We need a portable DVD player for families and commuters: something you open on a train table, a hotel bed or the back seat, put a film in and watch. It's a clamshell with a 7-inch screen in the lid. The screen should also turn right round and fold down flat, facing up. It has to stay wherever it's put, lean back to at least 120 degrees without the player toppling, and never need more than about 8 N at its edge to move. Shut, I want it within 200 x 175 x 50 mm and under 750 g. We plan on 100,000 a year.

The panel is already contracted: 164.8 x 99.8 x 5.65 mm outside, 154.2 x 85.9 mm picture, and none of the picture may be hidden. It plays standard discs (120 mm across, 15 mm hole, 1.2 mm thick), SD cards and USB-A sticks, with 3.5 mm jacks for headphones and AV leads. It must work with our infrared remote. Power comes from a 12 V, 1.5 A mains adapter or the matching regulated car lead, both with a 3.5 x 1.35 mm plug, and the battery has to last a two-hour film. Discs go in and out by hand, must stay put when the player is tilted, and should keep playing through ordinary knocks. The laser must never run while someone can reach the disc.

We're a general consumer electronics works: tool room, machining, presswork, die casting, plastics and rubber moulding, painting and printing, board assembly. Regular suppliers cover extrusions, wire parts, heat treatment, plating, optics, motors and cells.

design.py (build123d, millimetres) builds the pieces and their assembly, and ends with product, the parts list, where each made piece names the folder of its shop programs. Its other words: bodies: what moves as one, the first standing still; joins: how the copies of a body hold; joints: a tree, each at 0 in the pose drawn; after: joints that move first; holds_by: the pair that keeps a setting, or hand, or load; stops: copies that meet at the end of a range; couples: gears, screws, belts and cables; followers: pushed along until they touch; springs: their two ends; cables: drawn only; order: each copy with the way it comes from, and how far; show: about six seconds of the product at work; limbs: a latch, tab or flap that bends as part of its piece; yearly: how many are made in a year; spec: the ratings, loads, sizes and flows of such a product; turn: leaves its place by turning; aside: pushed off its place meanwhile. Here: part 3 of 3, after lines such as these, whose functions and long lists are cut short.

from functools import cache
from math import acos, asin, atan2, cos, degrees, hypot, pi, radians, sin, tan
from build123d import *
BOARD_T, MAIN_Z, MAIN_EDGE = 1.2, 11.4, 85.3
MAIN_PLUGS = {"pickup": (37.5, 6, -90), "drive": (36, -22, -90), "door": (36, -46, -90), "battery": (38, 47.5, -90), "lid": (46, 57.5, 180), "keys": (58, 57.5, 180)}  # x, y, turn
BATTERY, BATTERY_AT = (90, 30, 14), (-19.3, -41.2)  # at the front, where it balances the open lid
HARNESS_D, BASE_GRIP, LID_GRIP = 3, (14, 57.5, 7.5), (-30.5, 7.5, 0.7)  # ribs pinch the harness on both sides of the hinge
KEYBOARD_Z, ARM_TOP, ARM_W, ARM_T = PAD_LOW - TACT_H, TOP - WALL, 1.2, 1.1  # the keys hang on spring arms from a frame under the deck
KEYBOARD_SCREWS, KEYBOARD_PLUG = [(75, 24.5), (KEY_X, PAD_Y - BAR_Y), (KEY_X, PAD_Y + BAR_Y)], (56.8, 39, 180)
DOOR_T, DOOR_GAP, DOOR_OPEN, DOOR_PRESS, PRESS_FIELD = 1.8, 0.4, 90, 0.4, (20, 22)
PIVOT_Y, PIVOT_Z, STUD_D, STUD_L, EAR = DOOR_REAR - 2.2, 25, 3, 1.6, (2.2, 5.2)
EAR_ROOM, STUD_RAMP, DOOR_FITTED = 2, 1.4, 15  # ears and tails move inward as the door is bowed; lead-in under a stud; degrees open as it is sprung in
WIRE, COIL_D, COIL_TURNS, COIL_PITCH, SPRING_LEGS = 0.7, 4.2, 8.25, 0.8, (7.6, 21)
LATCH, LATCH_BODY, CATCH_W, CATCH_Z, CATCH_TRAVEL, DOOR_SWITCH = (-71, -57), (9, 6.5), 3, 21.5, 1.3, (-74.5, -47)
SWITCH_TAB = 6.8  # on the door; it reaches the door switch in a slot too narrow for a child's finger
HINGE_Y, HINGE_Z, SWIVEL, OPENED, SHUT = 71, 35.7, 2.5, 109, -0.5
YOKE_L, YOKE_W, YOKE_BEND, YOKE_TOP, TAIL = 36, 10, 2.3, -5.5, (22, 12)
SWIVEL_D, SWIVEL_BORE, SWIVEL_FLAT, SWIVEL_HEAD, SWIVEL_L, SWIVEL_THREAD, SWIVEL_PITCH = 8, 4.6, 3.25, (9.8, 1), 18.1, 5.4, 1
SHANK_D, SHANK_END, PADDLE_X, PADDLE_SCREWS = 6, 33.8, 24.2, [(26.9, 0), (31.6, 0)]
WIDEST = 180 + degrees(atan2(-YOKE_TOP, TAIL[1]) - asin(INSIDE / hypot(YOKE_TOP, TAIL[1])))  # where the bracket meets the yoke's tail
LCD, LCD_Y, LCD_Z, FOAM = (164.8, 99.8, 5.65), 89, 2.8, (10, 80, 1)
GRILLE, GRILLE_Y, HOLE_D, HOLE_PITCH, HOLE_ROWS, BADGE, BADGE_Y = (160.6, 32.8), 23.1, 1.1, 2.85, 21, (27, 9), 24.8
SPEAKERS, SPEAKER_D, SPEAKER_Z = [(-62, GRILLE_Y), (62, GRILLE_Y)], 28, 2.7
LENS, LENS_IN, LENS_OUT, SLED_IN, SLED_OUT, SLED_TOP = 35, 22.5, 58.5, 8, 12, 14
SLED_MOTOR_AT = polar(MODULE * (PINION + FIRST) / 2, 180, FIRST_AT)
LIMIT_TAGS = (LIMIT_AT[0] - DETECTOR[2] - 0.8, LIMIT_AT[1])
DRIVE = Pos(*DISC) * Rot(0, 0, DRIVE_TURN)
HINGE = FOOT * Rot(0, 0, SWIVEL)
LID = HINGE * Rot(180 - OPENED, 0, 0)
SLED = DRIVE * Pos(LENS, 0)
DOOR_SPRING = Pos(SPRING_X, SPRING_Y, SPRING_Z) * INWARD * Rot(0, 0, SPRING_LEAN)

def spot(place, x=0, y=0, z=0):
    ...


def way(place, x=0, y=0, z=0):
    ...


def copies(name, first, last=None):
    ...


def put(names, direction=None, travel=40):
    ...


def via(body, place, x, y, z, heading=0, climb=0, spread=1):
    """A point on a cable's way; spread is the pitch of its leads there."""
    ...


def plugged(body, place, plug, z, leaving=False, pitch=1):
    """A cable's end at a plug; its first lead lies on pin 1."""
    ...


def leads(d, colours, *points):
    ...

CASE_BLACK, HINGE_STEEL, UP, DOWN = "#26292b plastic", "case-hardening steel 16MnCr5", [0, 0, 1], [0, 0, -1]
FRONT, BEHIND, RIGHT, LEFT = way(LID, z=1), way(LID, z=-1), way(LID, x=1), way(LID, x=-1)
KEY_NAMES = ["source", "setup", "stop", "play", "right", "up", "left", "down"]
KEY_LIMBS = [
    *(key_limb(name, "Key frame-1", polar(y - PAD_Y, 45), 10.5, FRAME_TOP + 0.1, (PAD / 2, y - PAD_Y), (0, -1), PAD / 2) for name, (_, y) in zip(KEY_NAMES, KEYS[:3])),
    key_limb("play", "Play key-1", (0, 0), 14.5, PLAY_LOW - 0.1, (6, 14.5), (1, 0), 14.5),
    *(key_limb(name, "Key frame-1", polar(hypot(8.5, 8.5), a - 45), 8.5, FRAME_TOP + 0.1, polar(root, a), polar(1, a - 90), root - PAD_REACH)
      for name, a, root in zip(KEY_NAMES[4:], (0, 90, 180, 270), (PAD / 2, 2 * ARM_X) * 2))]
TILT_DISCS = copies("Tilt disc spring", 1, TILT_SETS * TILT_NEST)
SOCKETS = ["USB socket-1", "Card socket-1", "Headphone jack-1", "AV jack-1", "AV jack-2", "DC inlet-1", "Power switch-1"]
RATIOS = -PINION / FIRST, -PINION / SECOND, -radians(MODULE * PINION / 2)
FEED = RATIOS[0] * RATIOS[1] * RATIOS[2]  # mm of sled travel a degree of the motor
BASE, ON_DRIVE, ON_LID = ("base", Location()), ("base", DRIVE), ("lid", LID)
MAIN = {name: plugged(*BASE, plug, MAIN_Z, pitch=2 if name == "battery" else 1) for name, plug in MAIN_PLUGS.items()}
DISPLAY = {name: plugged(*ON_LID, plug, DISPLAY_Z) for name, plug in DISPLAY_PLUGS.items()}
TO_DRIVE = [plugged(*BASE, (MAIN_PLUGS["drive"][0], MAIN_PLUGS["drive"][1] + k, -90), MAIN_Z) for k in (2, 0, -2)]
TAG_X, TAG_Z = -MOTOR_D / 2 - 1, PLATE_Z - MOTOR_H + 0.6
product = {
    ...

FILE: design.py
    "stops": [
        {"joint": "swivel", "at": -SWIVEL, "between": ["Stop washer-1", "Foot plate-1"]}, {"joint": "swivel", "at": 180 - SWIVEL, "between": ["Stop washer-1", "Foot plate-1"]},
        {"joint": "tilt", "at": OPENED - WIDEST, "between": ["Lid bracket-1", "Yoke-1"]}, {"joint": "tilt", "at": OPENED - SHUT, "between": ["Plug-2", "Deck-1"]},
        {"joint": "door", "at": DOOR_OPEN, "between": ["Door-1", "Deck-1"]}, {"joint": "door", "at": -DOOR_PRESS, "between": ["Door-1", "Door latch-1"]},
        *[{"joint": "sled", "at": end - LENS, "between": ["Pickup-1", "Drive chassis-1"]} for end in (LENS_IN, LENS_OUT)]],
    "couples": [
        {"follows": "first gear", "drive": "sled motor", "ratio": RATIOS[0], "between": ["First gear-1", "Motor pinion-1"]},
        {"follows": "second gear", "drive": "first gear", "ratio": RATIOS[1], "between": ["Second gear-1", "First gear-1"]},
        {"follows": "sled", "drive": "second gear", "ratio": RATIOS[2], "between": ["Rack-1", "Second gear-1"]}],
    "followers": [
        {"joint": "door switch", "between": ["Detector plunger-1", "Door-1"], "toward": 1},
        {"joint": "limit switch", "between": ["Detector plunger-2", "Rack-1"], "toward": 1},
        *[{"joint": f"{name} button", "between": [f"Tactile button-{k}", f"{name} key"], "toward": -1} for k, name in enumerate(KEY_NAMES, 1)]],

    "springs": [{"copy": "Door spring-1", "from": ["base", spot(DOOR_SPRING, COIL_D / 2, -SPRING_LEGS[0])],
                 "to": ["door", spot(DOOR_SPRING, -SPRING_LEGS[1], COIL_D / 2, COIL_TURNS * COIL_PITCH)]}],
    "cables": [
        *leads(HARNESS_D, "black", plugged(*BASE, MAIN_PLUGS["lid"], MAIN_Z, True), via(*BASE, 39, 65, 13, 180), via(*BASE, 29.5, 59, 12.5, 230, -15), via(*BASE, 23, 56, 9.5, 180, -20),
               via(*BASE, *BASE_GRIP, 180), via(*BASE, 6, 64, 5.8, 130),
               via("yoke", HINGE, 0, 0, YOKE_TOP - SWIVEL_L, 180, 90), via("yoke", HINGE, 0, 0, YOKE_TOP + 1, 180, 90), via("yoke", HINGE, -6, 0, 0, 180),
               via(*ON_LID, -PADDLE_X - 1, 0, 0, 180), via(*ON_LID, *LID_GRIP, 90), DISPLAY["base"]),
        *leads(1.2, "white", via(*ON_LID, 0, LCD_Y - LCD[1] / 2, 1, -90), DISPLAY["panel"]),
        *(lead for s, side in ((-1, "left"), (1, "right")) for lead in leads(
            0.7, "red black", via(*ON_LID, s * (SPEAKERS[1][0] - 9.5), GRILLE_Y, -1.3, 90 + s * 90, spread=3), via(*ON_LID, s * 45, 24.5, -0.6, 90 + s * 90, 15), DISPLAY[side])),
        *leads(0.8, "red yellow black", plugged(*BASE, KEYBOARD_PLUG, KEYBOARD_Z, True), via(*BASE, 68, 47.5, 22, spread=-1), via(*BASE, 79, 52, 22, 90, spread=-1), via(*BASE, 68, 56.5, 22, 180, spread=-1),
               via(*BASE, 57.5, 62, 22, 90, spread=-1), via(*BASE, 58, 67, 17.5, 90, -90, -1), MAIN["keys"]),  # its loop lets it be plugged in with the deck raised
        *leads(1, "red white black", via(*BASE, BATTERY_AT[0] + BATTERY[0] / 2, -32, 9.5), via(*BASE, 30, -24, 6, 90), via(*BASE, 27, 33, 6, 90), via(*BASE, 27, 43, 11, 70, 35), MAIN["battery"]),
        *leads(0.7, "grey grey", via(*BASE, *DOOR_SWITCH, 18 - SWITCH_TAB, 90, -90, 3.6), via(*BASE, -73.5, -38, 9.2, 90), via(*BASE, -75, -23, 17), via(*BASE, -66.5, -39, 18.3, -90),
               via(*BASE, -61.5, -48, 18.3), via(*BASE, 25, -53, 18.3), via(*BASE, 29.5, -49.5, 14.5, 70, -40), MAIN["door"]),  # likewise; its loop lies beside the battery
        *leads(0.7, "grey grey", via(*ON_DRIVE, *LIMIT_TAGS, 17.3, 180, -90, 3.6), via(*ON_DRIVE, *LIMIT_TAGS, 13.5, 180, -90), via(*BASE, 22, -14, 12.5, -45), TO_DRIVE[0]),
        *leads(0.7, "red black", via(*ON_DRIVE, SLED_MOTOR_AT[0] + TAG_X, SLED_MOTOR_AT[1], TAG_Z, 180, spread=2.6), via(*BASE, 20.5, 3, 10, -80), via(*BASE, 25, -19, 10.8, -60), TO_DRIVE[1]),
        *leads(0.7, "red black", via(*ON_DRIVE, TAG_X, 0, TAG_Z, 180, spread=2.6), via(*BASE, 9, -23.2, 7), via(*BASE, 23, -23.2, 10.5, 0, 20), TO_DRIVE[2]),
        *leads(1.2, "white", via("sled", SLED, 8, -6, 9), via("sled", SLED, 24, -6, 7, 0, -90), via("sled", SLED, 6, -8, 5, 190), via(*ON_DRIVE, 2.7, -17.8, 5, 185),
               via(*BASE, 10, 2, 10, 0, 20), via(*BASE, 22, 4, 12.6), MAIN["pickup"])],  # its loop pays out the sled's travel
    "order": [  # the harness is drawn through the hinge before its plug housings go on, and each cable is plugged in before its case closes
        {"group": "drive", "steps": [
            put("Drive chassis-1"), put(["Spindle motor-1", "Spindle shaft-1"], DOWN), put(["Sled motor-1", "Sled motor shaft-1"], DOWN), put(copies("Machine screw", 1, 4), UP),
            put(copies("Damper", 1, 3), DOWN), put(["Detector switch-2", "Detector plunger-2"], UP), put("Motor pinion-1", UP), put("First gear-1", UP),
            {"group": "sled", "steps": [put("Pickup-1"), put("Rack-1", UP), put(copies("Machine screw", 5, 6), UP), put(copies("Guide rod", 1, 2), way(DRIVE, x=1), 80)]},
            put(copies("Skew screw", 1, 4), DOWN), put("@sled", UP), put("Second gear-1", UP), put(copies("Rod spring", 1, 4), UP),
            put("Drive cover-1", UP), put(copies("Screw", 16, 18), DOWN), put("Turntable-1", UP)]},
        {"group": "hinge", "steps": [
            put("Yoke-1"), put("Swivel shaft-1", UP), put("Cable sleeve-1", UP), put("Tilt shaft-1", RIGHT),
            *[{"put": [c], "path": [way(LID, x=-along), [0, 0, 20]]} for c, along in (("Friction washer-1", 9), ("Tilt washer-1", 8), *((c, 7) for c in TILT_DISCS), ("Tilt nut-1", 4.5))],
            put("Lid bracket-1", BEHIND), *[put(c, BEHIND) for c in copies("Paddle screw", 1, 2)], put("Insulator-1", FRONT), put("Cable bush-1", LEFT),
            put("Barrel front-1", way(HINGE, y=-1)), put("Barrel rear-1", way(HINGE, y=1)), put("Screw-26", way(HINGE, y=1))]},
        {"group": "lid", "steps": [
            put("Bezel-1"), put(["LCD module-1", "LCD screen-1"], BEHIND), put(copies("Speaker", 1, 2), BEHIND), put("Display board-1", BEHIND), put(copies("Short screw", 1, 2), BEHIND),
            put("@hinge", BEHIND), put(copies("Bracket screw", 1, 4), BEHIND), {"group": "back", "steps": [put("Rear cover-1"), put(copies("Foam pad", 1, 2), FRONT)]}, put("@back", BEHIND),
            put(copies("Short screw", 3, 8), FRONT), put(copies("Plug", 1, 6), FRONT)]},
        {"group": "keys", "steps": [put("Key board-1"), *[put([f"Tactile switch-{k}", f"Tactile button-{k}"], UP) for k in range(1, 9)]]},
        {"group": "top", "steps": [
            put("Deck-1"), put(["Door latch-1", "Door latch catch-1"], UP), put(["Detector switch-1", "Detector plunger-1"], UP), {"put": ["Door spring-1"], "path": [[10, 0, 0], [0, 0, 20]]},
            {"put": ["Door-1"], "path": [[0, -4.5, 2], [0, 0, 30]], "turn": {"at": [0, PIVOT_Y, PIVOT_Z], "axis": [-1, 0, 0], "angle": DOOR_FITTED}, "aside": {"Door latch catch-1": [-CATCH_TRAVEL, 0, 0]}},
            put("Key frame-1", DOWN), put("Play key-1", DOWN), put("@keys", DOWN), put(copies("Screw", 13, 15), DOWN),
            put("Foot plate-1", DOWN), put(copies("Screw", 22, 25), DOWN), put("Swivel post-1", UP), put("@lid", UP),
            put("Stop washer-1", DOWN), put("Swivel disc spring-1", DOWN), put("Swivel disc spring-2", DOWN), put("Swivel nut-1", DOWN)]},
        {"group": "board", "steps": [
            put("Main board-1"), put(["USB socket-1", "USB tongue-1"], UP), put(SOCKETS[1:-1], UP), put(["Power switch-1", "Power switch lever-1"], UP), put("Slider-1", [1, 0, 0])]},
        put("Bottom shell-1"), {"put": ["Infrared window-1"], "path": [[0, 4, 0], [0, 0, 30]]},
        put("Battery-1", UP), {"put": ["@board"], "path": [[-3, 0, 0], [0, 0, 30]]},
        put(copies("Screw", 7, 12), UP), put("@drive", UP), put(copies("Washer", 1, 3), UP), put(copies("Screw", 19, 21), UP),
        put("@top", UP), put(copies("Screw", 1, 6) + copies("Long screw", 1, 2), DOWN), put(copies("Foot", 1, 4), DOWN)],
    "show": [
        {"move": {"door": -DOOR_PRESS}, "seconds": 0.2}, {"move": {"latch": CATCH_TRAVEL}, "seconds": 0.1}, {"move": {"door": DOOR_OPEN}, "seconds": 0.8},
        {"move": {"spindle": 720, "sled motor": (LENS_OUT - LENS) / FEED}, "seconds": 1.4, "steady": True},
        {"move": {"door": 0}, "seconds": 0.6}, {"move": {"latch": 0, "play key": KEY_LIMBS[3]["range"][1]}, "seconds": 0.2}, {"move": {"play key": 0}, "light": True, "seconds": 0.4},
        {"move": {"swivel": 180 - SWIVEL}, "seconds": 1.5}, {"move": {"tilt": OPENED - 180}, "seconds": 1}],
    "spec": {"volts": 12, "watts": 12, "run_hours": 2, "grams": 650,
             "work": [{"drive": "sled motor", "by": "motor", "out": "sled", "travel": LENS_OUT - LENS_IN, "newtons": 0.5, "rated": 0.6}]},
}
